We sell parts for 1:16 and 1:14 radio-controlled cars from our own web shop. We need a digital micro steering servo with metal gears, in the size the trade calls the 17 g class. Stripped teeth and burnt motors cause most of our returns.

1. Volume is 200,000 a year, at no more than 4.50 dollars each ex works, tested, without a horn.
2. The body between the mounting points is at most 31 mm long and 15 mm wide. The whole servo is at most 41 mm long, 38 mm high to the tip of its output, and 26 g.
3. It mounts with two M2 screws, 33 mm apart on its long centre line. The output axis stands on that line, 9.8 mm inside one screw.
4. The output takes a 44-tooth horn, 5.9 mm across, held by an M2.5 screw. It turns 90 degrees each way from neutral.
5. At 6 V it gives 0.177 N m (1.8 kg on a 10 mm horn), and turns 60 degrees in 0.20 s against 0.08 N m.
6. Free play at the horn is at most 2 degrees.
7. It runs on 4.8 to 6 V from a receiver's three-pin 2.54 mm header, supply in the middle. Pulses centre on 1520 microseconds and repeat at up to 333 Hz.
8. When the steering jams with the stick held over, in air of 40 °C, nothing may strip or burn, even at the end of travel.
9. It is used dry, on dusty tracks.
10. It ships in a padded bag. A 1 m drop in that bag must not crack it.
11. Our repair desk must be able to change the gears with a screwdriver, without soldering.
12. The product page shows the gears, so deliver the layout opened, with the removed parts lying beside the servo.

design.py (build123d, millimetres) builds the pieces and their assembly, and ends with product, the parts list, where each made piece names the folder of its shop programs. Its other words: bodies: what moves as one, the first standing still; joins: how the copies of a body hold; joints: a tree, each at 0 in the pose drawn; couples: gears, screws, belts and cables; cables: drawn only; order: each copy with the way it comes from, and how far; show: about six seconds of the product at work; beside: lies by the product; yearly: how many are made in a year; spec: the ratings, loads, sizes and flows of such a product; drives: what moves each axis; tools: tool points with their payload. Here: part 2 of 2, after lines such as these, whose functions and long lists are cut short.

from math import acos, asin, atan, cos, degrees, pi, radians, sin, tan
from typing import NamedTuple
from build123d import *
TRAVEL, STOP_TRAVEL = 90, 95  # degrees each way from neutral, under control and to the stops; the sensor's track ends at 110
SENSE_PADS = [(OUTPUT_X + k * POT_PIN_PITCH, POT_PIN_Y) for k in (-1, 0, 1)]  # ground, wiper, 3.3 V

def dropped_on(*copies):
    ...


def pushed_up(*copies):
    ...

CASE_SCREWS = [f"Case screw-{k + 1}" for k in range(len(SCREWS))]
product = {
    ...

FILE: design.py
    "order": [
        {"put": ["Middle case-1"]},
        dropped_on("Deck bush-1"),
        dropped_on("Gear pin-1"),
        pushed_up("Potentiometer-1", "Potentiometer rotor-1", *[f"Potentiometer pin-{k + 1}" for k in range(len(SENSE_PADS))]),
        {"group": "motor", "steps": [{"put": ["Motor can-1", "Motor bush-1", "Motor rotor-1"]}, dropped_on("Motor pinion-1"), pushed_up("Insulator-1")]},
        pushed_up("@motor"),
        # On the bench the grommet is slid onto the lead from its bare end, and the lead is soldered to the board. Both go in together,
        # the board onto its pegs, and the motor's two tags and the sensor's three pins are soldered from the open underside.
        pushed_up("Board-1", "Grommet-1"),
        {"group": "bottom", "steps": [{"put": ["Bottom cover-1"]}, dropped_on("Cushion-1", "Cushion-2")]},
        pushed_up("@bottom"),
        # Grease: 0.1 g of silicone gear grease with PTFE, NLGI 2. A dab goes into each gear's bore, onto its thrust face and onto its teeth
        # as it is fitted, and onto the output shaft, the journal and the output bush; none onto the motor or the sensor.
        {"group": "first", "steps": [{"put": ["First wheel-1"]}, dropped_on("First pinion-1")]},
        dropped_on("@first"),
        {"group": "second", "steps": [{"put": ["Second wheel-1"]}, dropped_on("Second pinion-1")]},
        dropped_on("@second"),
        {"group": "third", "steps": [{"put": ["Third wheel-1"]}, dropped_on("Third pinion-1")]},
        dropped_on("@third"),
        # The shaft is pressed in to a gauge, its flats along the first tooth. The output goes in at neutral, with the sensor centred.
        {"group": "output", "steps": [{"put": ["Output gear-1"]}, pushed_up("Output shaft-1")]},
        dropped_on("@output"),
        {"put": ["Label-1"], "from": [0, -1, 0], "travel": 10},
        dropped_on("Plug-1"),
        {"group": "cover", "steps": [{"put": ["Top cover-1"]}, pushed_up("Output bush-1")]},
        dropped_on("@cover"),
        *[dropped_on(screw) for screw in (*CASE_SCREWS, "Horn screw-1")],
    ],
    # To close it, the top cover goes over journal, pin, ribs and dowels, and the four screws are driven from below.
    "beside": ["Top cover-1", "Output bush-1", *CASE_SCREWS, "Horn screw-1"],
    "show": [
        {"move": {"output": 45}, "seconds": 1},
        {"move": {"output": -45}, "seconds": 1.2},
        {"move": {"output": TRAVEL}, "seconds": 1.3},
        {"move": {"output": -TRAVEL}, "seconds": 1.5},
        {"move": {"output": 0}, "seconds": 1},
    ],
    "spec": {"grams": 23 - 2.7, "volts": 6, "watts": 4.8, "loads": [{"joint": "output", "newton_metres": 0.177}]},
}
